**Hand-over after the visit to the network operator**

They need an insulation piercing connector: a clamp that taps a service wire off an insulated overhead main without stripping either cable or cutting the main. It is for house connections and street lights. They would take 500,000 a year.

**Cables, aluminium or copper**
- Main: 16 to 95 mm², 7 to 16 mm over the insulation. The connector must go on anywhere along the span.
- Service: 4 to 35 mm², 4.5 to 11 mm over the insulation. The smallest core is 2.2 mm thick. The wire may leave in either direction, and its cut end must be sealed.
- Insulation is up to 1.8 mm thick. Any pairing of sizes can occur.

**Electrical**
- 0.6/1 kV, 150 A, and 3 kA for one second.
- 6 kV for one minute under water, and the heat cycles of EN 50483-5.
- No metal that can be touched may be live.

**On the pole**
- The fitter wears gloves. Nothing may come loose before the joint is tight.
- He carries a 13 mm socket on a 200 mm handle and no torque wrench. He should need no more than 100 N of hand force.
- Correct tightness must not depend on his judgement, and an inspector must be able to see it afterwards.
- The connector must come off again with an ordinary spanner. It need not be reusable.

**Size and mass**
- The bundle can be wedged open over only a short length, so the body may take up 60 mm along the cables. Whatever closes the wire's end may stick out further.
- 130 g at most, because it hangs on the cable for good.

**Environment**
- Outdoors in sun and rain for decades, with conductors at up to 90 °C.

**Price**
- They buy on price. We should aim for a works cost of €2.50, complete.

**Design reasoning**

**What the cables ask for**

The main's core is about 5 to 12 mm thick and the service core 2.2 to 7.5 mm, in any pairing. The jaws must therefore close by different amounts on the two sides. They must also open wide enough for a 16 mm cable to enter sideways.

The hand limit allows 100 N × 0.2 m = 20 N·m. The worst electrical case is 3 kA for a second, starting from 90 °C.

**Design decisions**

1. **One bolt between the cables, and a jaw that rocks.**
   - The main lies 19 mm from the bolt and the service wire 15 mm on the other side, so they share the force about 44 to 56.
   - A jaw hinged 13 mm beyond the service wire loses. Going from the thinnest to the thickest main (7 mm) would move the service side by only 7 × 13/47 = 1.9 mm, yet that core varies by 5 mm.
   - Two bolts also lose. The second bolt and washer alone add 33 g, and they cost money.

2. **End walls that do four jobs.**
   - Two walls on the lower body stop the upper jaw from turning with the nut. They also hold its 3.3 mm pegs in slots, let the service wire through, and take the sealing cap at either end.
   - Push-in cap sockets 15 mm deep would make the body 34 + 30 = 64 mm long, over the limit. A thin pocket inside each wall keeps it to 46.4 mm.
   - The pegs allow 13.65 mm of lift. With the jaw level, the faces then stand 23.5 mm apart, and 17.1 mm remains between the 3.2 mm rubber ridges at the main's entry.

3. **14 N·m, set by a neck that breaks.**
   - With a friction factor of 0.2, 14 N·m gives 14/(0.2 × 0.008) = 8.75 kN in an M8 bolt. Grease on the nut can lower that factor and raise the pull, so the pull at the break must be measured before release.
   - The full 20 N·m would give 12.5 kN and raise the pressure under the blades from 58 to 83 MPa, and the creep of the plastic with it.
   - The nut's small 13 mm hexagon sits on a neck of 11 mm outside and 10.2 mm inside. At 207 MPa shear strength it breaks at 207 × (2π/3)(5.5³ − 5.1³) = 14.6 N·m, within 5% of the aim. The missing head is the inspector's sign, and a 16 mm hexagon stays for removal.
   - On a plain bolt end the nut would come off some six turns past full lift and could fall on someone below. So the bolt's last thread is spread to at least 8.5 mm once the nut is on.
   - With the jaws closed and empty, the bolt's end stands 21.9 mm above the nut's seat, and the spread thread takes 1.5 mm of that. A nut threaded for 15.9 mm could then rise only 4.5 mm. This one has 6.4 mm of thread under a wide bore and rises 14 mm, enough for the jaw's 13.65 mm.
   - Even on a galvanised bolt's thinner thread, with about 13 mm² of shear area per millimetre, it strips only at 207 × 13 × 6.4 = 17 kN, nearly twice the bolt's pull.

4. **A crowned plate under the washer.**
   - With a flat plate, a rocked jaw would load the washer's edge, up to 11 mm off the axis. That is 96 N·m, far more than an M8 bolt bears in bending.
   - The plate's crown has a 20.1 mm radius centred on the pegs, so the contact stays on the bolt's axis. The contact is a line, so the plate is hardened C45 steel.

5. **Four blades, two in each jaw.**
   - All current crosses the gullet beside the main teeth, where each blade has 8.8 × 1.9 = 16.7 mm². Four give 67 mm², or 2.2 A/mm² at 150 A.
   - The one-second fault heats that section by about 40 K. Two blades would heat by about 155 K and reach 245 °C, above the melting point of the PA6 round them.
   - Spring-hard brass keeps its points, and tin suits both aluminium and copper. One outline serves all four places, which helps the price.

6. **Teeth that cannot cut through a thin wire.**
   - Teeth stand at least 3.1 mm above their gullets. Less 0.8 mm of rubber skin, 2.3 mm remains for 1.8 mm of insulation.
   - Flat anvils beside the service teeth stop the jaws. When level, opposite tips stay 0.6 to 0.8 mm apart. At 9° of tilt, the most that a thin service wire with a thick main can cause, the widest middle pair is about 1.8 mm apart, still inside a 2.2 mm core. The tilt also shifts the upper teeth by about 0.9 mm, half a pitch, so a core midway between two tips has a third one opposite. It stands 1.1 + √(1.1² − 0.8²) = 1.86 mm above the two, so on paper it is still bitten, though at worst barely, by less than 0.1 mm. Tolerances and rubber caught between the anvils aren't in that sum and may use up the bite, so the anvils must be lowered before release. The contact test must include 4 mm² with 95 mm².

7. **Guides that bring the main over the teeth.**
   - Two ribs beside the bolt stop the main as it enters. A 7 mm cable stops 15.2 mm from the bolt and a 16 mm cable at 19.7 mm. The teeth span 14.8 to 23.2 mm.

8. **Dead steel, sealed blades.**
   - A square sleeve on the lower body surrounds the bolt and enters the upper jaw. Each blade lies in a blind slot, and the upper blades have 3 mm of plastic between them and the pits under the plate.
   - One EPDM seal fits both jaws because their faces are alike. Its skin covers the teeth, and its plugs fill the mouths of wells round the blades. The teeth also carry silicone grease.
   - A tethered TPE cap closes the wire's end with lips of 7.8, 5.6 and 3.8 mm.

**Making 500,000 a year**

- **Lower and upper body:** injection moulded in black PA6-GF30 V0, parted at the jaw face. Most drafts are 0.6°. The lower body's windows, slots and pockets open downward, so cores from below form them.
- **Blade:** blanked from 1.9 mm strip, tumbled and tinned. This needs one flat outline with R0.3 roots.
- **Seal:** moulded in EPDM. The blind grooves lie along the pull.
- **Pressure plate:** blanked, curved, pierced, hardened and zinc-flake coated. It has one thickness and round corners.
- **Shear nut:** 6061-T6, both hexagons cold headed. Neck and bore are turned in one chucking, because 0.02 mm of the 0.4 mm wall is 5% of the torque.
- **End cap:** injection moulded in TPE. No lip stretches by more than half as it strips off the core.
- **Bought:** DIN 603 carriage bolt M8 × 70, class 8.8, fully threaded, ordered 70 to 71.5 mm long, because the shortest that the standard allows, 68.5 mm, would let the nut rise only 12.5 mm; wide M8 washer, 22 × 1.5 mm.

**Putting it together**

1. Press two blades into each body.
2. Grease the teeth and press a seal over each pair.
3. Lower the upper jaw between the walls, leading its pegs through the 45° grooves into their slots.
4. Press the bolt up from below until its square neck seats between the crush ribs.
5. Add plate, washer and greased nut. With the bolt's head on an anvil, spread its last thread with a punch down the nut's bore.
6. Grease the cap, pass its strap through the clip's gap and pull the tab in.

**Check against the brief**

| Target | Verdict |
|---|---|
| Main of 7 to 16 mm, from the side | Met only with the jaw held level: 17.1 mm entry. Leaning 8° towards the main it leaves about 14 mm, so the fitter must tip it up for the thickest cables. Whether he can in gloves is to be tried |
| Service of 4.5 to 11 mm, either direction | Met for fit: 14.4 mm windows and a cap pocket at both ends; the cap's sealing is to be tested |
| Pierces 1.8 mm | To be tested: 2.3 mm of tooth is long enough, but a 4 mm² core opposite a 95 mm² main is barely bitten, so lower anvils must come first |
| 150 A | 2.2 A/mm² in the blades; contact heating to be tested |
| 3 kA for one second | About 40 K in the blades; contacts to be tested |
| 6 kV under water | To be tested |
| No live metal to touch | Met: bolt, plate and nut are insulated from the blades |
| EN 50483-5 heat cycles, 90 °C | To be tested |
| Decades outdoors | To be tested |
| Nothing loose before tightening | Met by calculation: the bolt's spread end stops the nut after 21.9 − 1.5 − 6.4 = 14 mm, just past the jaw's full lift, and the cap is tethered. How much torque the spread thread withstands is to be tested |
| Hand force of 100 N | Met by calculation: 14.6/0.2 = 73 N; each lot needs a break test |
| Tightness without judgement, visible later | Met only when the nut is driven down: the head breaks off at 14.6 N·m. Forced open, it can also break on a loose joint, so this stays open |
| Removal by spanner | Met: 16 mm hexagon |
| 60 mm along the cables | Met: 46.4 mm |
| 130 g | **Missed: 160 g**. Bodies, plate and bolt must lose 30 g between them before release. How thin they may become under 8.75 kN, with the plastic at up to 90 °C, has to be worked out |
| €2.50 | Not costed: pieces and assembly have yet to be priced; served by one bolt, bought fasteners, and one blade and one seal for both jaws |

The model doesn't yet include the lighter parts, the lower anvils or the change to the nut's head or stop, all of which are needed before release.

**Trade-offs still open**

- The blades bear on the plastic with 8750/(2 × 39.8 × 1.9) = 58 MPa. Some clamping force will creep away, and there is no separate spring. The heat-cycle test must show how much. The force left after decades at up to 90 °C has to be worked out too, and a spring added if it is too small.
- Only the rubber seats and the cap centre the service wire on its open side. I estimate that a badly placed 4 mm² wire could lose about 30% of its section. This needs a test, and a guide on that side if the estimate proves right.
- The lifted jaw is held only by the seal rubbing on the last 1.3 mm or so of the sleeve. That grip also needs a test; if it slips, the sleeve must be taller.
- A fitter who drives the open nut against the bolt's spread end with the socket may break the head off too early. He must then take a new connector, but nothing stops him from using this one with its false sign. The nut's head or its stop must be changed so that opening can't break the neck.

design.py (build123d, millimetres) builds the pieces and their assembly, and ends with product, the parts list, where each made piece names the folder of its shop programs. Its other words: bodies: what moves as one, the first standing still; joins: how the copies of a body hold; joints: a tree, each at 0 in the pose drawn; after: joints that move first; holds_by: the pair that keeps a setting, or hand, or load; stops: copies that meet at the end of a range; followers: pushed along until they touch; order: each copy with the way it comes from, and how far; show: about six seconds of the product at work; pushed: stays until it is moved on; yearly: how many are made in a year; spec: the ratings, loads, sizes and flows of such a product; turn: leaves its place by turning.

FILE: design.py
"""Insulation piercing connector: main 16 to 95 mm2, service 4 to 35 mm2. The cables run along x."""
from math import acos, cos, pi, radians, sin, sqrt, tan

from build123d import *


DRAFT, PLAY, EDGE_R = 0.6, 0.1, 0.5

# Jaw face, alike on both bodies; heights count from it, toward the cables
MAIN_Y, SERVICE_Y = 19, -15
TROUGHS = [(MAIN_Y, 10, 5.7), (SERVICE_Y, 9.5, 3)]  # place, radius, depth

# Blade
BLADE_X, BLADE_T, BLADE_DEPTH, BLADE_GRIP = 10.6, 1.9, 11, 0.1
TEETH = [(SERVICE_Y, 1.9, 3.2, (3.1, 3, 3, 3.1)), (MAIN_Y, 2.8, 3.8, (1.6, 0.4, 0.4, 1.3))]  # place, pitch, height, tips
TIP_LAND, ROOT_LAND, ROOT_R = 0.3, 0.6, 0.3
ANVIL = [(4.4, 3.4), (6.3, 3.3)]  # at each side of the service teeth; opposite anvils butt before the tips can meet
WAIST_Z, WAIST_ENDS = 2.2, (-8.2, 12)  # the waist carries the jaw's bending, and its rear end is the depth stop of the main teeth
TANG = (-18.4, 22)  # the part that is pressed into the slot
BARB = [(0, -10.5), (0.3, -9.7), (0, -9.5)]  # at each end of the tang
BLADE_ENDS = (SERVICE_Y - ANVIL[1][0], MAIN_Y + 2 * TEETH[1][1] - ROOT_LAND / 2)

# Seal
PAD_T, PAD_HALF, PAD_ENDS = 0.9, 15.4, (-24, 26.6)
RIDGE_W, RIDGE_SLOPE, INNER_HORN = 5.8, 12, 5
RIDGES = [(SERVICE_Y, 14, 6.2, 8.6, 3.8), (MAIN_Y, 12.6, 3.2, 8.3, 1.2)]  # place, length, height, seat radius, seat floor
COVER_W, COVER_L, COVER_H = 4.8, 22, 3  # over the blade between the cables
SEAL_GRIP, SEAL_SKIN = 0.25, 0.8  # tight on the blade and in the well; the teeth pierce the skin
PLUG_T, PLUG_L = 1, 2.3  # a plug is squeezed into the mouth of a well all round each blade, with room under it to bulge
WELL_DEPTHS, WELL_RAMP = (6.6, 9.2), (11, 15)  # deeper under the main trough
CHEEK_L, CHEEK_GRIP = 7, 1  # two cheeks rub on the sleeve and keep the open jaw up

# Lower body
FACE_Z, BASE_HALF, SOLE_HALF, FLANK_X = 20, 17, 14.5, 14.1
FRONT_Y, REAR_Y, SOLE_Y, SOLE_R = -24.6, 28.6, (-13, 16.3), 2
FRONT_KNEE, REAR_KNEE = 13, (27.6, 9)
PANEL_Y, PANEL_Z, PANEL_R = (-14.5, 17.5), 8.3, 1.5
CORE, CORE_PITCH, OUTER_CORE_X = (1.6, 2.8), 3, 12
CORE_Y = (-20.8, -16.5)
FLANK_CORE_Y = (-11.6, -6.8, 6.8, 11.6, 16.4, 21.2)
CORE_ROWS = [(CORE_Y, 15, CORE_PITCH, 4), ((*CORE_Y, FLANK_CORE_Y[0]), 11.5, 5 * CORE_PITCH, 2),
             ((CORE_Y[1], *FLANK_CORE_Y), 6.5, 2 * OUTER_CORE_X, 2)]  # places, top, pitch, count
SOLE_CELLS = [(14, 4, 13), (19.6, 4.4, 12), (24.8, 3, 13)]  # place, length, depth
FACE_CELLS, FACE_CELL_W = [(-9.6, 6.6, 11.5), (8.3, 4, 11.5)], 7.4  # between the guide ribs
SLEEVE_W, SLEEVE_R, SLEEVE_TOP, SLEEVE_LEAD = 11.4, 1.5, 42.2, 0.4
GUIDE_RIB_X, GUIDE_RIB_ENDS, GUIDE_RIB_H = (3.8, 5.6), (-12, 14), 17  # guide ribs that stop each cable over its teeth
CRADLES = [(SERVICE_Y, 11.2, -0.6), (MAIN_Y + 0.7, 16, -3.4)]  # the room they leave a cable: place, width, floor
BOLT_HOLE, HEAD_SEAT, HEAD_RECESS = 8.4, 5, 20.8
SQUARE_HOLE, RIB_D, RIB_PITCH = 8.6, 0.8, 5.4  # crush ribs hold the bolt's square neck
CLIP_HALF, CLIP_GAP, CLIP_H, CLIP_WALL = 5.6, 3.5, 2.7, 1.5
CLIP_BACK, CLIP_PAD_HALF, CLIP_PAD_LOW = -26.5, 6, 13.8

# End walls: a guide wall and a hood, with the pocket for the cap's flange between them
FOOT_X, FOOT_Z, GUIDE_X, HOOD_X, SKIN = 15.5, 12, 19.6, 23.2, 1
GUIDE_FRONT, HOOD_FRONT, WALL_REAR = -29.2, -28.5, 6.6
GUIDE_KNEE, GUIDE_BROW, GUIDE_CREST, GUIDE_TOP = (-29, 38.3), (-26.8, 45.2), (-6, 4.8), 50
GUIDE_STEP = 0.3  # ledges at the knee and the crest
HOOD_LOW, HOOD_REAR, HOOD_SLOPE, HOOD_R = 14.7, 40.6, 16, 10.5
WINDOW_W, WINDOW_TOP, WINDOW_FLARE = 14.4, 39.6, 2
POCKET_W, POCKET_TOP = 20.4, 38.5  # the flange stops in line with the wire and slides down with it, gripped all the way
ARCH_CORING, HOOD_CORING = (16, 43.5), (-3, 5.4)
SLOT_W, SLOT_TOP = 3.7, 46.8
RAMP_FOOT = (0.9, 39.4)  # floor of the bayonet groove, at 45 degrees
DIMPLE_D, DIMPLE_Z = 2.4, 46.2
BEAD_D, BEAD_Y = 1, -24.8

# Upper body
BACK_H, BACK_R, UPPER_HALF = 21, 43, 15.6
SHOULDERS, SHOULDER_R, LIPS, LIP_H = (-20.3, 22.3), 3, (-26.5, 29.6), 1.2
RELIEF_X, RELIEF_Y, RELIEF_Z = 14.4, (17, 14.5), 7.2
SHOE_X, SHOE_HALF, SHOE_H = 16.8, 19.5, 6.6
PEG_D, PEG_X = 3.3, 18.2
WAY_W, WAY_ENDS, WAY_DEPTH, SLEEVE_WAY = 12.1, (-12.6, 13.8), 13.6, (11.6, 18.4)  # room to rock round ribs and sleeve
CELL_W, CELL_PITCH = 3.8, 5.2  # coring under the seal
CELL_ROWS = [(-20.8, 2.4, 6), (-16.2, 4, 11.5), (18.4, 6, 11)]  # place, length, depth
PIT, PIT_PITCH, PIT_FLOOR = (4, 1.6), (18.2, 5.2), 14  # coring under the plate, which bears over the blades between the pits
PIVOT_Z, ROCK = 31.5, 8  # closed and empty, the jaw rocks toward the main side
ROCK_RANGE = [-6, 17]  # from 16 with 35 mm2 to 95 with 4 mm2
SQUEEZE, SNUG = 4.2, 1  # past closed: on the blades' stops, and finger tight when empty

# Pressure plate
PLATE_L, PLATE_W, PLATE_R = 39, 23, 8
PLATE_T, PLATE_SLOT = 3.04, (18.2, 8.6)
CROWN_R = 20.1  # under the washer, centred on the pegs, so that the load stays on the bolt's axis as the jaw rocks

# Washer (NF E 25-513 L) and bolt (DIN 603)
WASHER_D, WASHER_T, WASHER_HOLE = 22, 1.5, 8.4
THREAD, PITCH, BOLT_L, THREAD_L = 8, 1.25, 70, 62.5
STAKE_L = 1.5  # the bolt's last thread, spread with a punch once the nut is on, keeps the nut from coming off; drawn unspread
HEAD_D, HEAD_H, NECK_H, SHANK_D = 20, 4.5, 5, 7.2

# Shear nut (hexagons to ISO 272)
NUT_H, NUT_AF, NUT_HEX_H, NUT_CONE, NUT_TURN = 26.4, 16, 9.8, 37, 3
NUT_SEAT_D, NUT_CHAMFER = 15.4, 0.9
SHEAR_AF, SHEAR_H, SHEAR_CHAMFER = 13, 4.7, 0.4
BARREL_D, BORE_D, GROOVE_W = 12.6, 10.2, 1.4
NECK_D, NECK_W, BORE_DEPTH, BORE_SLOPE = 11, 0.8, 20, 20  # the neck twists off at 14 N m; the deep bore lets the kept nut rise with the jaw

# End cap and tether
FLANGE_D, FLANGE_T, CAP_L = 21, 2.7, 32.4
CAP_STEPS = [(7.5, FLANGE_T), (7.3, 8.8), (6.75, 9.5), (5.6, 21.2), (4.8, 21.7), (4.7, 22.7), (2.2, 30.7)]  # radius, height
CAP_MOUTH = [(6.5, 0), (6.2, 1)]
CAP_LIPS = [(2.2, 7.8, 11.6), (12, 5.6, 8.4), (19, 3.8, 5.7)]  # depth, hole, bore behind; they seal on 4.5 to 11
CAP_LIP_T, CAP_LIP_LEAD, CAP_TAPER = 0.6, 1.6, 0.5
CAP_SOCKET = [(2.7, 22), (2.1, 23), (2, 27.5), (0.9, 29.5)]  # holds the end of the thinnest wire
CAP_AT, CAP_HEADING, CAP_TILT = (-12, -74.6, 10.9), 47, 15
STRAP_W, STRAP_T, FLARE_L = 3.2, 1.5, 11
STRAP_WAY = [(0, -28.6, 24), (0, -33.2, 30.6), (-1.3, -45, 42), (-5.8, -60.3, 44), (-8.6, -66.4, 37), (-9.8, -69.9, 27.8)]
TAB_W, TAB_T, TAB_NECK, TAB_SHOULDER, TAB_EYE = 11.4, 2, 8, 1.2, (5, 2.6)

LEAN = tan(radians(DRAFT))
TRAVEL = SLOT_TOP - PEG_D / 2 - PIVOT_Z
WASHER_Z = PIVOT_Z + CROWN_R
NUT_Z = WASHER_Z + WASHER_T
NECK_TOP = HEAD_SEAT + NECK_H + 6 * PLAY
TAB_Y = CLIP_BACK - TAB_T / 2

BOTTOM = (Align.CENTER, Align.CENTER, Align.MIN)
ABOVE, BELOW = (Align.CENTER, Align.MIN), (Align.CENTER, Align.MAX)
FLIP = Rot(0, 180, 0)
LOWER_JAW = Pos(0, 0, FACE_Z)
UPPER_PLACE = Pos(0, 0, PIVOT_Z) * Rot(-ROCK, 0, 0) * Pos(0, 0, -PEG_D / 2)
CAP_PLACE = Pos(CAP_AT) * Rot(0, 0, CAP_HEADING + 90) * Rot(90 + CAP_TILT, 0, 0)


def outline(points):
    with BuildSketch() as sketch:
        with BuildLine():
            Polyline(points, close=True)
        make_face()
    return sketch.sketch


def both_sides(points):
    return points + [(-u, v) for u, v in reversed(points)]


def crossed(side, end):
    """The solid that has the sketch side seen along x, and the corners end seen along y."""
    with BuildPart() as solid:
        with BuildSketch(Plane.YZ):
            add(side)
        extrude(amount=2 * HOOD_X, both=True)
        with BuildSketch(Plane.XZ):
            add(outline(end))
        extrude(amount=2 * REAR_Y, both=True, mode=Mode.INTERSECT)
    return solid.part


def arch(y, width, top, flare=DRAFT):
    """A round-headed shape that widens down to height 0."""
    r, a = width / 2, radians(flare)
    half, spring = r * cos(a), top - r + r * sin(a)
    foot = half + spring * tan(a)
    with BuildSketch() as sketch:
        with BuildLine():
            ThreePointArc((y - half, spring), (y, top), (y + half, spring))
            Polyline((y + half, spring), (y + foot, 0), (y - foot, 0), (y - half, spring))
        make_face()
    return sketch.sketch


def jaw_section(skin=0):
    """What lies under the jaw face, or under a skin on it."""
    with BuildSketch() as sketch:
        with Locations((0, skin)):
            Rectangle(4 * REAR_Y, 2 * FACE_Z, align=BELOW)
        for y, radius, depth in TROUGHS:
            with Locations((y, radius - depth)):
                Circle(radius - skin, mode=Mode.SUBTRACT)
    return sketch.sketch


def blade_back():
    """The corners of a blade's back, and so of its slot's floor, from the rear to the front."""
    shoulder, tang = WELL_DEPTHS
    front, rear = ([(end, -shoulder), (y, -tang), (y, -BLADE_DEPTH)] for end, y in zip(BLADE_ENDS, TANG))
    return rear + front[::-1]


def wells(grip=0):
    """The wells round both blades; wider by grip, their mouths are the seal's plugs."""
    (front, rear), (shallow, deep) = BLADE_ENDS, (-depth for depth in WELL_DEPTHS)
    floor = [(FRONT_Y, shallow), *zip(WELL_RAMP, (shallow, deep)), (TANG[1] + PLUG_T, deep), (rear + PLUG_T + SEAL_GRIP, shallow)]
    with BuildPart() as solid:
        with BuildSketch():
            with Locations((0, (front + rear) / 2)), GridLocations(2 * BLADE_X, 0, 2, 1):
                RectangleRounded(BLADE_T + 2 * PLUG_T + grip, rear - front + 2 * PLUG_T + grip, PLUG_T + grip / 2)
        extrude(amount=-BLADE_DEPTH, taper=DRAFT)
        with BuildSketch(Plane.YZ):
            add(outline([*floor, (REAR_Y, PAD_T), (FRONT_Y, PAD_T)]))
        extrude(amount=BASE_HALF, both=True, mode=Mode.INTERSECT)
    return solid.part


def cells(rows, width=CELL_W, count=3):
    """Rows of cored cells that rise from height 0."""
    with BuildPart() as solid:
        for y, length, depth in rows:
            with BuildSketch(Plane.XY.offset(depth)):
                with Locations((0, y)), GridLocations(CELL_PITCH, 0, count, 1):
                    RectangleRounded(width, length, EDGE_R)
            extrude(amount=-depth, taper=-DRAFT)
    return solid.part


def jaw_hollows():
    """The cable troughs, the slots that the blades are pressed into, and the wells over these."""
    half, lean = (BLADE_T - BLADE_GRIP) / 2, BLADE_DEPTH * LEAN
    side = outline([*blade_back(), *[(y, 0) for y in BLADE_ENDS]])
    slot = crossed(side, both_sides([(half, -BLADE_DEPTH), (half + lean, 0)]))
    with BuildPart() as hollows:
        for y, radius, depth in TROUGHS:
            with Locations((0, y, radius - depth)):
                Cylinder(radius, 2 * BASE_HALF, rotation=(0, 90, 0))
        split(bisect_by=Plane.XY, keep=Keep.BOTTOM)
        add(wells())
        with GridLocations(2 * BLADE_X, 0, 2, 1):
            add(slot)
    return hollows.part


def wall_hollows(inner):
    """Window, peg slot, flange pocket and coring of one end wall, from x = inner outward; all are open downward."""
    lean = GUIDE_TOP * LEAN / 2
    pocket = [(GUIDE_X - lean, 0), (HOOD_X - SKIN + lean, 0), (HOOD_X - SKIN - lean, GUIDE_TOP), (GUIDE_X + lean, GUIDE_TOP)]
    window, slot = ([(inner, 0), (x + SKIN, 0), (x, GUIDE_TOP), (inner, GUIDE_TOP)] for x in (HOOD_X, GUIDE_X))
    front, rear = HOOD_CORING
    coring = outline([(front, 0), (rear, 0), (rear - 2 * lean, HOOD_REAR - SKIN), (front + 2 * lean, HOOD_REAR + SKIN)])
    with BuildPart() as hollows:
        add(crossed(arch(SERVICE_Y, WINDOW_W, WINDOW_TOP, WINDOW_FLARE), window))
        add(crossed(arch(0, SLOT_W, SLOT_TOP), slot))
        add(crossed(arch(SERVICE_Y, POCKET_W, POCKET_TOP), pocket))
        add(crossed(arch(SERVICE_Y, *ARCH_CORING), pocket))
        add(crossed(coring, pocket))
    return hollows.part


def bayonet_groove():
    """Leads a peg into its slot from above; a peg that strays into it slides back down the floor."""
    y, z = RAMP_FOOT
    rise = GUIDE_TOP + 1 - z
    lean = rise * LEAN
    return crossed(outline([(y, z), (y + rise, z + rise), (y - lean, z + rise)]),
                   [(FOOT_X, z), (PEG_X + PLAY, z), (PEG_X + PLAY + lean, z + rise), (FOOT_X, z + rise)])


def end_wall():
    lean = (GUIDE_TOP - FACE_Z) * LEAN
    knee, crest = (GUIDE_KNEE[0] + GUIDE_STEP, GUIDE_KNEE[1]), (GUIDE_CREST[0], GUIDE_TOP - GUIDE_STEP)
    guide = outline([(GUIDE_FRONT, FACE_Z), GUIDE_KNEE, knee, GUIDE_BROW, crest, *[(y, GUIDE_TOP) for y in GUIDE_CREST], (WALL_REAR, FACE_Z)])
    peak = HOOD_REAR + (WALL_REAR - HOOD_FRONT) * tan(radians(HOOD_SLOPE))
    with BuildSketch() as hood:
        add(outline([(HOOD_FRONT, FACE_Z), (HOOD_FRONT + lean, peak), (WALL_REAR - lean, HOOD_REAR), (WALL_REAR, FACE_Z)]))
        fillet(hood.vertices().sort_by(Axis.Y)[-1], HOOD_R)
    with BuildPart() as wall:
        add(crossed(hood.sketch, [(GUIDE_X - SKIN, FACE_Z), (HOOD_X, FACE_Z), (HOOD_X - lean, GUIDE_TOP), (GUIDE_X - SKIN + lean, GUIDE_TOP)]))
        fillet(wall.faces().sort_by(Axis.X)[-1].edges().sort_by(Axis.Z)[1:], EDGE_R)
        add(crossed(guide, [(BASE_HALF, FACE_Z), (GUIDE_X, FACE_Z), (GUIDE_X - lean, GUIDE_TOP), (BASE_HALF + lean, GUIDE_TOP)]))
        with BuildSketch(Plane.XY.offset(FACE_Z)):  # foot, with a gusset to the front wall
            Polygon((FOOT_X, FRONT_Y + lean), (BASE_HALF, GUIDE_BROW[0]), (BASE_HALF, GUIDE_FRONT), (GUIDE_X, GUIDE_FRONT),
                    (GUIDE_X, HOOD_FRONT), (HOOD_X, HOOD_FRONT), (HOOD_X, WALL_REAR), (FOOT_X, WALL_REAR), align=None)
        extrude(amount=FOOT_Z - FACE_Z, taper=DRAFT)
        split(bisect_by=Plane((HOOD_X, 0, HOOD_LOW), z_dir=(FOOT_Z - HOOD_LOW, 0, HOOD_X - BASE_HALF + EDGE_R)))
        with BuildSketch(Plane.XY.offset(FACE_Z)):  # bead up the inner face
            with Locations((BASE_HALF + PLAY, BEAD_Y)):
                Circle(BEAD_D / 2)
        with BuildSketch(Plane.XY.offset(GUIDE_BROW[1])):
            with Locations((BASE_HALF + lean, BEAD_Y)):
                Circle(BEAD_D / 4)
        loft()
        add(wall_hollows(FLANK_X), mode=Mode.SUBTRACT)
        add(bayonet_groove(), mode=Mode.SUBTRACT)
        with Locations(((GUIDE_X + HOOD_X) / 2 - lean, SERVICE_Y, DIMPLE_Z)):
            Cylinder(DIMPLE_D / 2, DIMPLE_D, align=BOTTOM, mode=Mode.SUBTRACT)
    return wall.part


def tower():
    """The sleeve that insulates the bolt, and two guide ribs along it, which also brace the lower jaw"""
    (front, rear), (inner, outer), low = GUIDE_RIB_ENDS, GUIDE_RIB_X, -WELL_DEPTHS[0]
    lean = (GUIDE_RIB_H - low) * LEAN
    with BuildSketch() as side:
        add(outline([(front, low), (rear, low), (rear - lean, GUIDE_RIB_H), (front + lean, GUIDE_RIB_H)]))
        for y, width, floor in CRADLES:
            with Locations((y, GUIDE_RIB_H)):
                add(arch(0, width, GUIDE_RIB_H - floor), rotation=180, mode=Mode.SUBTRACT)
    rib = crossed(side.sketch, [(inner, low), (outer, low), (outer - lean, GUIDE_RIB_H), (inner + lean, GUIDE_RIB_H)])
    with BuildPart() as solid:
        with BuildSketch():
            RectangleRounded(SLEEVE_W, SLEEVE_W, SLEEVE_R)
        extrude(amount=SLEEVE_TOP - FACE_Z, taper=DRAFT)
        chamfer(solid.edges().group_by(Axis.Z)[-1], SLEEVE_LEAD)
        add([rib, rib.mirror(Plane.YZ)])
    return solid.part


def lower_hollows():
    """What opens to the lower jaw's face: troughs, slots, coring and the bolt's bore."""
    with BuildPart() as hollows:
        with Locations(LOWER_JAW):
            add(jaw_hollows())
            add(tower(), mode=Mode.SUBTRACT)
            add(FLIP * cells(FACE_CELLS, FACE_CELL_W, 1))
        with BuildSketch(Plane.XY.offset(NECK_TOP)):
            Circle(BOLT_HOLE / 2)
        extrude(amount=SLEEVE_TOP, taper=-DRAFT)
    return hollows.part


def make_lower_body():
    with BuildSketch() as side:
        add(outline([(FRONT_Y, FACE_Z), (FRONT_Y + PLAY, FRONT_KNEE), *[(y, 0) for y in SOLE_Y], REAR_KNEE, (REAR_Y, FACE_Z - LIP_H), (REAR_Y, FACE_Z)]))
        fillet(side.vertices().group_by(Axis.Y)[0], SOLE_R)
    with BuildSketch() as flanks:  # reliefs at the corners of each end face
        for y, sole in zip(PANEL_Y, SOLE_Y):
            add(outline([(sole, -1), (y, PANEL_Z), (2 * y, PANEL_Z), (2 * y, -1)]))
        fillet(flanks.vertices().group_by(Axis.Y)[-1].sort_by(Axis.X)[1:3], PANEL_R)
    relief = crossed(flanks.sketch, [(FLANK_X, -1), (HOOD_X, -1), (HOOD_X, FACE_Z), (FLANK_X + FACE_Z * LEAN, FACE_Z)])
    pad = outline([(FRONT_Y + 1, FACE_Z), (CLIP_BACK, FACE_Z), (CLIP_BACK, FACE_Z - CLIP_H), (CLIP_BACK + PLAY, CLIP_PAD_LOW), (FRONT_Y + 1, FRONT_KNEE)])
    wall = end_wall()
    with BuildPart() as body:
        add(crossed(side.sketch, both_sides([(SOLE_HALF, 0), (BASE_HALF - PLAY, FACE_Z)])))
        add([relief, relief.mirror(Plane.YZ)], mode=Mode.SUBTRACT)
        add([wall, wall.mirror(Plane.YZ)])
        # clip for the tether
        add(crossed(pad, both_sides([(CLIP_PAD_HALF - PLAY, FRONT_KNEE), (CLIP_PAD_HALF, FACE_Z)])))
        with BuildSketch(Plane.XY.offset(FACE_Z)) as clip:
            with Locations((0, CLIP_BACK)):
                Rectangle(2 * CLIP_HALF, TAB_T + CLIP_WALL, align=BELOW)
                fillet(clip.vertices().group_by(Axis.Y)[0], EDGE_R)
                Rectangle(TAB_NECK + PLAY, TAB_T, align=BELOW, mode=Mode.SUBTRACT)
                Rectangle(CLIP_GAP, TAB_T + CLIP_WALL, align=BELOW, mode=Mode.SUBTRACT)
            fillet(clip.vertices().group_by(Axis.Y)[0].sort_by(Axis.X)[1:3], EDGE_R)
        extrude(amount=-CLIP_H)
        add(LOWER_JAW * tower())
        add(lower_hollows(), mode=Mode.SUBTRACT)
        # seat for the DIN 603 head and square neck
        with BuildSketch():
            Circle(HEAD_RECESS / 2)
        extrude(amount=HEAD_SEAT, taper=DRAFT, mode=Mode.SUBTRACT)
        with BuildSketch():
            Rectangle(SQUARE_HOLE, SQUARE_HOLE)
            with PolarLocations(SQUARE_HOLE / 2, 4), GridLocations(0, RIB_PITCH, 1, 2):
                Circle(RIB_D / 2, mode=Mode.SUBTRACT)
        extrude(amount=NECK_TOP, mode=Mode.SUBTRACT)
        # coring between the ribs of the underside
        for places, top, pitch, count in CORE_ROWS:
            with BuildSketch(Plane.XY.offset(top)):
                with Locations([(0, y) for y in places]), GridLocations(pitch, 0, count, 1):
                    Rectangle(*CORE)
            extrude(amount=-top, taper=-DRAFT, mode=Mode.SUBTRACT)
        add(cells(SOLE_CELLS), mode=Mode.SUBTRACT)
    return body.part


def under_plate(inset=0):
    """What lies under the plate's top face, or inset below it: the crown, two flats, and the arch of the back."""
    centre = BACK_H - BACK_R
    blend = acos((BACK_R - CROWN_R) / (PEG_D / 2 - centre))
    crown = [((CROWN_R - inset) * sin(a), PEG_D / 2 + (CROWN_R - inset) * cos(a)) for a in (-blend, 0, blend)]
    front, rear = ([((BACK_R - inset) * sin(way * a), centre + (BACK_R - inset) * cos(a)) for a in (blend, pi / 4, pi / 2)] for way in (-1, 1))
    with BuildPart() as solid:
        with BuildSketch(Plane.YZ):
            with BuildLine():
                for arc in (front, crown, rear):
                    ThreePointArc(*arc)
                for ends in ((front[0], crown[0]), (crown[2], rear[0]), (rear[2], front[2])):
                    Line(*ends)
            make_face()
        extrude(amount=PLATE_W, both=True)
    return solid.part


def plate_recess():
    with BuildPart() as recess:
        with BuildSketch():
            RectangleRounded(PLATE_W + 2 * PLAY, PLATE_L + 2 * PLAY, PLATE_R + PLAY)
        extrude(amount=2 * BACK_H, taper=-DRAFT)
        add(under_plate(PLATE_T), mode=Mode.SUBTRACT)
    return recess.part


def upper_hollows():
    """What opens to the upper jaw's face: troughs, slots, coring, and the way in which it rocks round the guide ribs."""
    with BuildPart() as hollows:
        add(FLIP * jaw_hollows())
        add(cells(CELL_ROWS))
        with BuildSketch():
            with Locations((0, WAY_ENDS[0])):
                RectangleRounded(WAY_W, WAY_ENDS[1] - WAY_ENDS[0], EDGE_R, align=ABOVE)
        extrude(amount=WAY_DEPTH, taper=DRAFT)
    return hollows.part


def make_upper_body():
    front, rear = ((y, BACK_H - BACK_R + sqrt(BACK_R**2 - y**2)) for y in SHOULDERS)
    top = BACK_H + 1
    with BuildSketch() as side:
        with BuildLine():
            Polyline(front, (LIPS[0], LIP_H), (LIPS[0], 0), (LIPS[1], 0), (LIPS[1], LIP_H), rear)
            ThreePointArc(rear, (0, BACK_H), front)
        make_face()
        fillet(side.vertices().sort_by(Axis.Y)[-2:], SHOULDER_R)
    with BuildSketch() as corners:  # reliefs at the corners of each end face
        Polygon((RELIEF_Y[0], RELIEF_Z), (LIPS[1], RELIEF_Z), (LIPS[1], BACK_H), (RELIEF_Y[1], BACK_H), align=None)
        fillet(corners.vertices().group_by(Axis.Y)[0].sort_by(Axis.X)[0], PANEL_R)
        mirror(about=Plane.YZ)
    relief = crossed(corners.sketch, [(RELIEF_X + top * LEAN, 0), (SHOE_X, 0), (SHOE_X, top), (RELIEF_X, top)])
    shoe = outline(both_sides([(SHOE_HALF, 0), (SHOE_HALF - PLAY, SHOE_H)]))
    with BuildPart() as body:
        add(crossed(side.sketch, both_sides([(UPPER_HALF, 0), (UPPER_HALF - top * LEAN, top)])))
        fillet(body.edges().filter_by(Axis.X, reverse=True).filter_by_position(Axis.Z, LIP_H, top), EDGE_R)
        add([relief, relief.mirror(Plane.YZ)], mode=Mode.SUBTRACT)
        add(crossed(shoe, both_sides([(SHOE_X, 0), (SHOE_X - PLAY, SHOE_H)])))  # shoes that slide on the guide walls
        with BuildSketch(Plane.YZ):  # pegs that run in the walls' slots
            add(arch(0, PEG_D, PEG_D))
        extrude(amount=PEG_X, both=True)
        add(plate_recess(), mode=Mode.SUBTRACT)
        add(upper_hollows(), mode=Mode.SUBTRACT)
        with BuildSketch(Plane.XY.offset(WAY_DEPTH)):  # way for the sleeve and the bolt
            RectangleRounded(*SLEEVE_WAY, SLEEVE_R)
        extrude(amount=BACK_H - WAY_DEPTH, taper=-DRAFT, mode=Mode.SUBTRACT)
        with BuildSketch(Plane.XY.offset(PIT_FLOOR)):
            with GridLocations(*PIT_PITCH, 2, 5):
                RectangleRounded(*PIT, EDGE_R)
        extrude(amount=BACK_H - PIT_FLOOR, taper=-DRAFT, mode=Mode.SUBTRACT)
    return body.part


def teeth_corners(y, pitch, height, tips):
    """A group of teeth as (y, z, radius); the gullets follow the tips."""
    roots = [(a + b) / 2 - height for a, b in zip((tips[0], *tips), (*tips, tips[-1]))]
    corners, foot = [], (pitch - ROOT_LAND) / 2
    for k, tip in enumerate(tips):
        at = y + (k - (len(tips) - 1) / 2) * pitch
        corners += [(at - foot, roots[k], ROOT_R), (at - TIP_LAND / 2, tip, 0), (at + TIP_LAND / 2, tip, 0), (at + foot, roots[k + 1], ROOT_R)]
    return corners


def blade_corners():
    """The blade's outline as (y, z, radius): barbed back, anvil, service teeth, anvil, waist, main teeth."""
    service, main = (teeth_corners(*group) for group in TEETH)
    back = [(y, z, ROOT_R) for y, z in blade_back()]
    barbs = [[(y + way * out, z, 0) for out, z in BARB[::-way]] for y, way in zip(TANG, (-1, 1))]
    anvils = [[(SERVICE_Y + way * out, z, 0) for out, z in ANVIL[::way]] for way in (-1, 1)]
    gullets = [(y + way * ROOT_LAND, z, radius) for (y, z, radius), way in ((service[0], -1), (service[-1], 1), (main[0], -1))]
    waist = [(y, WAIST_Z, ROOT_R) for y in WAIST_ENDS]
    return [*back[:2], *barbs[1], *back[2:4], *barbs[0], *back[4:],
            *anvils[0], gullets[0], *service, gullets[1], *anvils[1], *waist, gullets[2], *main]


def make_blade():
    corners = blade_corners()
    with BuildPart() as blade:
        with BuildSketch(Plane.YZ) as flat:
            add(outline([(y, z) for y, z, radius in corners]))
            for y, z, radius in corners:
                if radius:
                    fillet(flat.vertices().sort_by_distance((y, z))[0], radius)
        extrude(amount=BLADE_T / 2, both=True)
    return blade.part


def seal_slits():
    """The blind groove that grips each blade; it ends a skin under the cables' seats."""
    front, rear = BLADE_ENDS
    with BuildPart() as slits:
        with BuildSketch(Plane.YZ.offset(BLADE_X), Plane.YZ.offset(-BLADE_X)):
            for end, top in ((rear, WAIST_Z), (WAIST_ENDS[0], ANVIL[0][1])):
                with Locations(((front + end) / 2, top)):
                    Rectangle(end - front - SEAL_GRIP, top + BLADE_DEPTH, align=BELOW)
            for y, length, height, radius, floor in RIDGES:
                with Locations((y, floor + radius)):
                    Circle(radius + SEAL_SKIN, mode=Mode.SUBTRACT)
        extrude(amount=(BLADE_T - SEAL_GRIP) / 2, both=True)
    return slits.part


def make_seal():
    front, rear = PAD_ENDS
    jaw, under_plugs = (extrude(Plane.YZ * jaw_section(skin), BASE_HALF, both=True) for skin in (0, -PLUG_L))
    with BuildPart() as seal:
        with BuildSketch(Plane.YZ):
            add(jaw_section(PAD_T))
        extrude(amount=PAD_HALF, both=True)
        with BuildSketch(Plane.XY.offset(COVER_H)):  # covers over the blades' waists, and cheeks at the sleeve
            with Locations((0, (MAIN_Y + SERVICE_Y) / 2)), GridLocations(2 * BLADE_X, 0, 2, 1):
                Rectangle(COVER_W, COVER_L)
            Rectangle(2 * BLADE_X, CHEEK_L + 2 * EDGE_R)
        extrude(amount=-BLADE_DEPTH, taper=-RIDGE_SLOPE)
        for y, length, height, radius, floor in RIDGES:
            with BuildSketch(Plane.XY.offset(height)):
                with Locations((0, y)), GridLocations(2 * BLADE_X, 0, 2, 1):
                    Rectangle(RIDGE_W, length)
            extrude(amount=-BLADE_DEPTH, taper=-RIDGE_SLOPE)
            with Locations((0, y, floor + radius)):
                Cylinder(radius, 2 * PAD_HALF, rotation=(0, 90, 0), mode=Mode.SUBTRACT)
        with BuildSketch(Plane.YZ):  # the pad ends flush with the rear lip
            add(outline([(front, -BLADE_DEPTH), (REAR_Y, -BLADE_DEPTH), (REAR_Y, 0), (rear, 0), (rear, INNER_HORN),
                         (SERVICE_Y, INNER_HORN), (front, BLADE_DEPTH)]))
        extrude(amount=PAD_HALF, both=True, mode=Mode.INTERSECT)
        add(jaw, mode=Mode.SUBTRACT)
        add((wells(SEAL_GRIP) & jaw) - under_plugs)
        add(seal_slits(), mode=Mode.SUBTRACT)
        with BuildSketch():  # window for the sleeve and the guide ribs; rain drains through it
            with Locations((0, sum(GUIDE_RIB_ENDS) / 2)):
                RectangleRounded(WAY_W, GUIDE_RIB_ENDS[1] - GUIDE_RIB_ENDS[0] + 2 * EDGE_R, EDGE_R)
            with GridLocations(SLEEVE_W - CHEEK_GRIP + CHEEK_L, 0, 2, 1):
                Rectangle(CHEEK_L, CHEEK_L, mode=Mode.SUBTRACT)
        extrude(amount=BLADE_DEPTH, both=True, mode=Mode.SUBTRACT)
    return seal.part


def make_pressure_plate():
    with BuildPart() as plate:
        with BuildSketch():
            RectangleRounded(PLATE_W, PLATE_L, PLATE_R)
            SlotOverall(*PLATE_SLOT, rotation=90, mode=Mode.SUBTRACT)
        extrude(amount=2 * BACK_H)
        add(under_plate(), mode=Mode.INTERSECT)
        add(under_plate(PLATE_T), mode=Mode.SUBTRACT)
    return plate.part


def nut_profile():
    """Radius and height of the nut's outside over its corners, from the bearing face up."""
    big, small = (af / 2 / cos(radians(30)) + PLAY for af in (NUT_AF, SHEAR_AF))
    neck, shoulder = NUT_H - SHEAR_H, NUT_HEX_H - (big - BARREL_D / 2) * tan(radians(NUT_CONE))
    return [(NUT_SEAT_D / 2, 0), (big, NUT_CHAMFER), (big, shoulder), (BARREL_D / 2, NUT_HEX_H), (BARREL_D / 2, neck - GROOVE_W),
            (NECK_D / 2, neck - NECK_W), (NECK_D / 2, neck), (small, neck), (small, NUT_H - SHEAR_CHAMFER), (SHEAR_AF / 2 - PLAY, NUT_H)]


def make_shear_nut():
    floor = NUT_H - BORE_DEPTH
    thread_top = floor - (BORE_D - THREAD) / 2 * tan(radians(BORE_SLOPE))
    with BuildPart() as nut:
        for af, height in ((NUT_AF, NUT_HEX_H), (SHEAR_AF, NUT_H)):
            with BuildSketch():
                RegularPolygon(af / 2, 6, major_radius=False)
            extrude(amount=height)
        with BuildSketch(Plane.XZ):
            Polygon(*nut_profile(), (BORE_D / 2, NUT_H), (BORE_D / 2, floor), (THREAD / 2, thread_top), (THREAD / 2, 0), align=None)
        revolve(axis=Axis.Z, mode=Mode.INTERSECT)
    return nut.part


def strap_path():
    """The tether's middle line in the product, from the tab into the flange's rim."""
    rim = (CAP_PLACE * Pos(0, FLANGE_D / 2 - 1, STRAP_T / 2 + 3 * PLAY)).position
    points = [Vector(0, TAB_Y, FACE_Z + TAB_SHOULDER), *map(Vector, STRAP_WAY), rim]
    return Edge.make_spline(points, tangents=[Vector(0, 0, 1), (rim - points[-2]).normalized()], scale=False)


def tether():
    # the strap is moulded in the curve in which it hangs, not straight
    path = strap_path()
    flare = FLARE_L / path.length
    with BuildPart() as strap:
        with BuildSketch(Plane.XZ.offset(-TAB_Y)):  # waisted tab
            with Locations((0, FACE_Z - CLIP_H - PLAY)):
                Circle(TAB_W / 2)
                Rectangle(TAB_W, TAB_W, align=ABOVE, mode=Mode.SUBTRACT)
                Rectangle(TAB_NECK, CLIP_H + TAB_SHOULDER, align=ABOVE)
            with Locations((0, FACE_Z)):
                Rectangle(TAB_W, TAB_SHOULDER, align=ABOVE)
        extrude(amount=TAB_T / 2, both=True)
        for stations in ([0, flare / 2, flare], [flare + (1 - flare) * k / 12 for k in range(13)]):  # flared root, then strap
            for t in stations:
                along, wide = path % t, max(1 - t / flare, 0)
                across = Vector(1, 0, 0).rotate(Axis.Z, (CAP_HEADING - 90) * t)
                with BuildSketch(Plane(path @ t, x_dir=across - along * across.dot(along), z_dir=along)):
                    Rectangle(STRAP_W + (TAB_W - STRAP_W) * wide, STRAP_T + (TAB_T - STRAP_T) * wide)
            loft()
        with BuildSketch(Plane.XZ.offset(-TAB_Y)):  # the eye lets the waist close as it enters the clip
            with Locations((0, FACE_Z - 2 * PLAY)):
                SlotOverall(*TAB_EYE, rotation=90)
        extrude(amount=TAB_T, both=True, mode=Mode.SUBTRACT)
    return strap.part


def cap_bore():
    """A stepped bore with a lip at each step; no lip stretches by more than half as it strips off the core."""
    corners = list(CAP_MOUTH)
    for k, (depth, hole, behind) in enumerate(CAP_LIPS):
        if k:
            corners.append((corners[-1][0] - CAP_TAPER, depth - CAP_LIP_LEAD))
        corners += [(hole / 2, depth), (hole / 2, depth + CAP_LIP_T), (behind / 2, depth + CAP_LIP_T)]
    with BuildPart() as bore:
        with BuildSketch(Plane.XZ):
            Polygon((0, 0), *corners, *CAP_SOCKET, (0, CAP_SOCKET[-1][1]), align=None)
        revolve(axis=Axis.Z)
    return bore.part


def make_end_cap():
    with BuildPart() as cap:
        with BuildSketch(Plane.XZ) as section:
            with BuildLine():
                Polyline((0, CAP_L), (0, 0), (FLANGE_D / 2, 0), (FLANGE_D / 2, FLANGE_T), *CAP_STEPS)
                TangentArc((0, CAP_L), CAP_STEPS[-1], tangent=(1, 0))
            make_face()
            fillet(section.vertices().group_by(Axis.X)[-1], EDGE_R)
        revolve(axis=Axis.Z)
        add(cap_bore(), mode=Mode.SUBTRACT)
        add(CAP_PLACE.inverse() * tether())
    return cap.part


def make_washer():
    with BuildPart() as washer:
        Cylinder(WASHER_D / 2, WASHER_T, align=BOTTOM)
        fillet(washer.edges().sort_by(Axis.Z)[-1], EDGE_R)
        Hole(WASHER_HOLE / 2)
    return washer.part


def make_bolt():
    dome = (HEAD_D**2 / 4 + HEAD_H**2) / (2 * HEAD_H)
    with BuildPart() as bolt:
        with Locations((0, 0, dome - HEAD_H)):
            Sphere(dome)
        split(bisect_by=Plane.XY, keep=Keep.BOTTOM)
        Box(THREAD, THREAD, NECK_H, align=BOTTOM)
        Cylinder(SHANK_D / 2, BOLT_L - THREAD_L, align=BOTTOM)
        with Locations((0, 0, BOLT_L - THREAD_L)):
            Cylinder(THREAD / 2, THREAD_L, align=BOTTOM)
        chamfer(bolt.edges().sort_by(Axis.Z)[-1], 0.6 * PITCH)
    return bolt.part


if __name__ == "__main__":
    blade, seal = make_blade(), make_seal()
    jaws = [LOWER_JAW, UPPER_PLACE * FLIP]
    assembly = Compound(children=[
        Location() * make_lower_body(),  # Lower body-1
        UPPER_PLACE * make_upper_body(),  # Upper body-1
        *[jaw * Pos(x, 0, 0) * blade for jaw in jaws for x in (-BLADE_X, BLADE_X)],  # Blade
        *[jaw * seal for jaw in jaws],  # Seal
        Pos(0, 0, HEAD_SEAT) * make_bolt(),  # Bolt-1
        UPPER_PLACE * make_pressure_plate(),  # Pressure plate-1
        Pos(0, 0, WASHER_Z) * make_washer(),  # Washer-1
        Pos(0, 0, NUT_Z) * Rot(0, 0, NUT_TURN) * make_shear_nut(),  # Shear nut-1
        CAP_PLACE * make_end_cap(),  # End cap-1
    ])

NUT_TIGHT, NUT_OPEN, NUT_END = (360 * rise / PITCH for rise in (-SQUEEZE, TRAVEL, HEAD_SEAT + BOLT_L - STAKE_L - NUT_Z - NUT_H + BORE_DEPTH))
UP, DOWN = [0, 0, 1], [0, 0, -1]
UNDER_JAW = [0, -sin(radians(ROCK)), -cos(radians(ROCK))]

product = {
    "name": "Insulation piercing connector",
    "yearly": 500000,
    "pieces": {
        "Lower body": {"folder": "lower_body", "material": "PA6-GF30 V0", "finish": "#2e2c2f plastic"},
        "Upper body": {"folder": "upper_body", "material": "PA6-GF30 V0", "finish": "#2e2c2f plastic"},
        "Blade": {"folder": "blade", "material": "brass C260", "finish": "tin"},  # the strip is rolled spring hard
        "Seal": {"folder": "seal", "material": "rubber EPDM", "finish": "black rubber"},  # teeth, cap and thread also carry silicone grease
        "Pressure plate": {"folder": "pressure_plate", "material": "steel C45", "finish": "zinc steel"},
        "Shear nut": {"folder": "shear_nut", "material": "aluminium 6061-T6", "finish": "aluminium",
                      "threads": [{"male": False, "d": THREAD, "pitch": PITCH, "from": [0, 0, 0], "to": [0, 0, NUT_H - BORE_DEPTH]}]},
        "End cap": {"folder": "end_cap", "material": "TPE", "finish": "black rubber"},
        "Washer": {"bought": "wide washer M8, NF E 25-513 L, 22 x 1.5, zinc flake coated", "material": "mild steel", "finish": "zinc steel", "grams": 3.8},
        "Bolt": {"bought": "carriage bolt M8 x 70, DIN 603 fully threaded, class 8.8, galvanised", "material": "zinc steel", "finish": "zinc steel", "grams": 29,
                 "threads": [{"male": True, "d": THREAD, "pitch": PITCH, "from": [0, 0, BOLT_L], "to": [0, 0, BOLT_L - THREAD_L]}]},
    },
    "bodies": {
        "lower jaw": ["Lower body-1", "Blade-1", "Blade-2", "Seal-1", "Bolt-1", "End cap-1"],
        "upper jaw": ["Upper body-1", "Blade-3", "Blade-4", "Seal-2", "Pressure plate-1"],
        "nut": ["Shear nut-1", "Washer-1"],  # the washer is loose on the bolt and lies on the plate
    },
    "joins": [
        # the seals' plugs are also wedged between the blades and the walls of the wells
        *[[f"Blade-{k}", held, "press"] for k in (1, 2) for held in ("Lower body-1", "Seal-1")],
        *[[f"Blade-{k}", held, "press"] for k in (3, 4) for held in ("Upper body-1", "Seal-2")],
        ["Bolt-1", "Lower body-1", "press"],
        ["Pressure plate-1", "Upper body-1", "rests"],
        # only the tab is fast: in use the tether bends and the flange is pushed up into either end wall's pocket
        ["End cap-1", "Lower body-1", "snap"],
    ],
    "joints": [
        # at full torque the small hexagon twists off and is thrown away
        {"name": "nut", "type": "screw", "on": "lower jaw", "moves": "nut", "at": [0, 0, NUT_Z], "axis": UP, "pitch": PITCH,
         "range": [NUT_TIGHT, NUT_END]},  # ends at the bolt's spread thread
        # below 0 the seals are squashed; the cables set the tilt and end the travel, or on thin ones the blades' stops do
        # with the nut backed off, fingers lift the jaw, and the seal's cheeks keep it there
        {"name": "jaw", "type": "turn-slide", "on": "lower jaw", "moves": "upper jaw", "at": [0, 0, PIVOT_Z], "axis": UP, "about": [1, 0, 0],
         "range": {"slide": [-SQUEEZE, TRAVEL], "turn": ROCK_RANGE}, "after": {"nut": NUT_END, "jaw.slide": TRAVEL / 2},
         "holds_by": ["Seal-2", "Lower body-1"]},
    ],
    "followers": [{"joint": "jaw.slide", "between": ["Pressure plate-1", "Washer-1"], "pushed": True}],
    "stops": [{"joint": "jaw.slide", "at": TRAVEL, "between": ["Upper body-1", "Lower body-1"]}],
    "order": [
        {"put": ["Lower body-1"]},
        {"put": ["Blade-1", "Blade-2"], "from": UP, "travel": 45},
        {"put": ["Seal-1"], "from": UP, "travel": 40},
        {"group": "upper jaw", "steps": [
            {"put": ["Upper body-1"]},
            {"put": ["Blade-3", "Blade-4"], "from": UNDER_JAW, "travel": 20},
            {"put": ["Seal-2"], "from": UNDER_JAW, "travel": 20}]},
        {"put": ["@upper jaw"], "path": [[0, 0, TRAVEL - 2 * PLAY], [0, RAMP_FOOT[0] + PEG_D / 2 + 2 * PLAY, 0], [0, 0, 25]]},
        {"put": ["Bolt-1"], "from": DOWN, "travel": 80},
        {"put": ["Pressure plate-1"], "path": [[-2 * PLATE_T * way for way in UNDER_JAW], [0, 0, 35]]},
        {"put": ["Washer-1"], "from": UP, "travel": 30},
        {"put": ["Shear nut-1"], "from": UP, "travel": 30},
        # the narrow strap goes through the clip's gap, and is then pulled up until the tab's waist snaps in
        {"put": ["End cap-1"], "from": [0, -1, 0], "travel": 15},
    ],
    "show": [
        {"move": {"nut": NUT_OPEN}, "seconds": 1.5},
        {"move": {"jaw.slide": TRAVEL, "jaw.turn": ROCK}, "seconds": 1.2},
        {"move": {"nut": 0, "jaw.slide": 0, "jaw.turn": 0}, "seconds": 2.5},
        {"move": {"nut": -360 * SNUG / PITCH, "jaw.slide": -SNUG}, "seconds": 0.8},
    ],
    "spec": {
        "volts": 1000, "amps": 150, "hz": 50, "ka": 3, "watts_lost": 2,
        "grams": 160,
        # the fitter's two cables close the circuit through the blades and press the seals; neither is drawn
        "mates": [["Shear nut-1", "hexagon 13"], ["Seal-1", "main cable 7 to 16"], ["End cap-1", "service wire 4.5 to 11"]],
        "loads": [{"joint": "nut", "newton_metres": 14}],
        # the nut drives the whole travel downward only, from the open jaw
        "work": [{"drive": "nut", "by": "hand", "out": "jaw.slide", "travel": 12, "newtons": 8800, "rated": 14000}],
    },
}
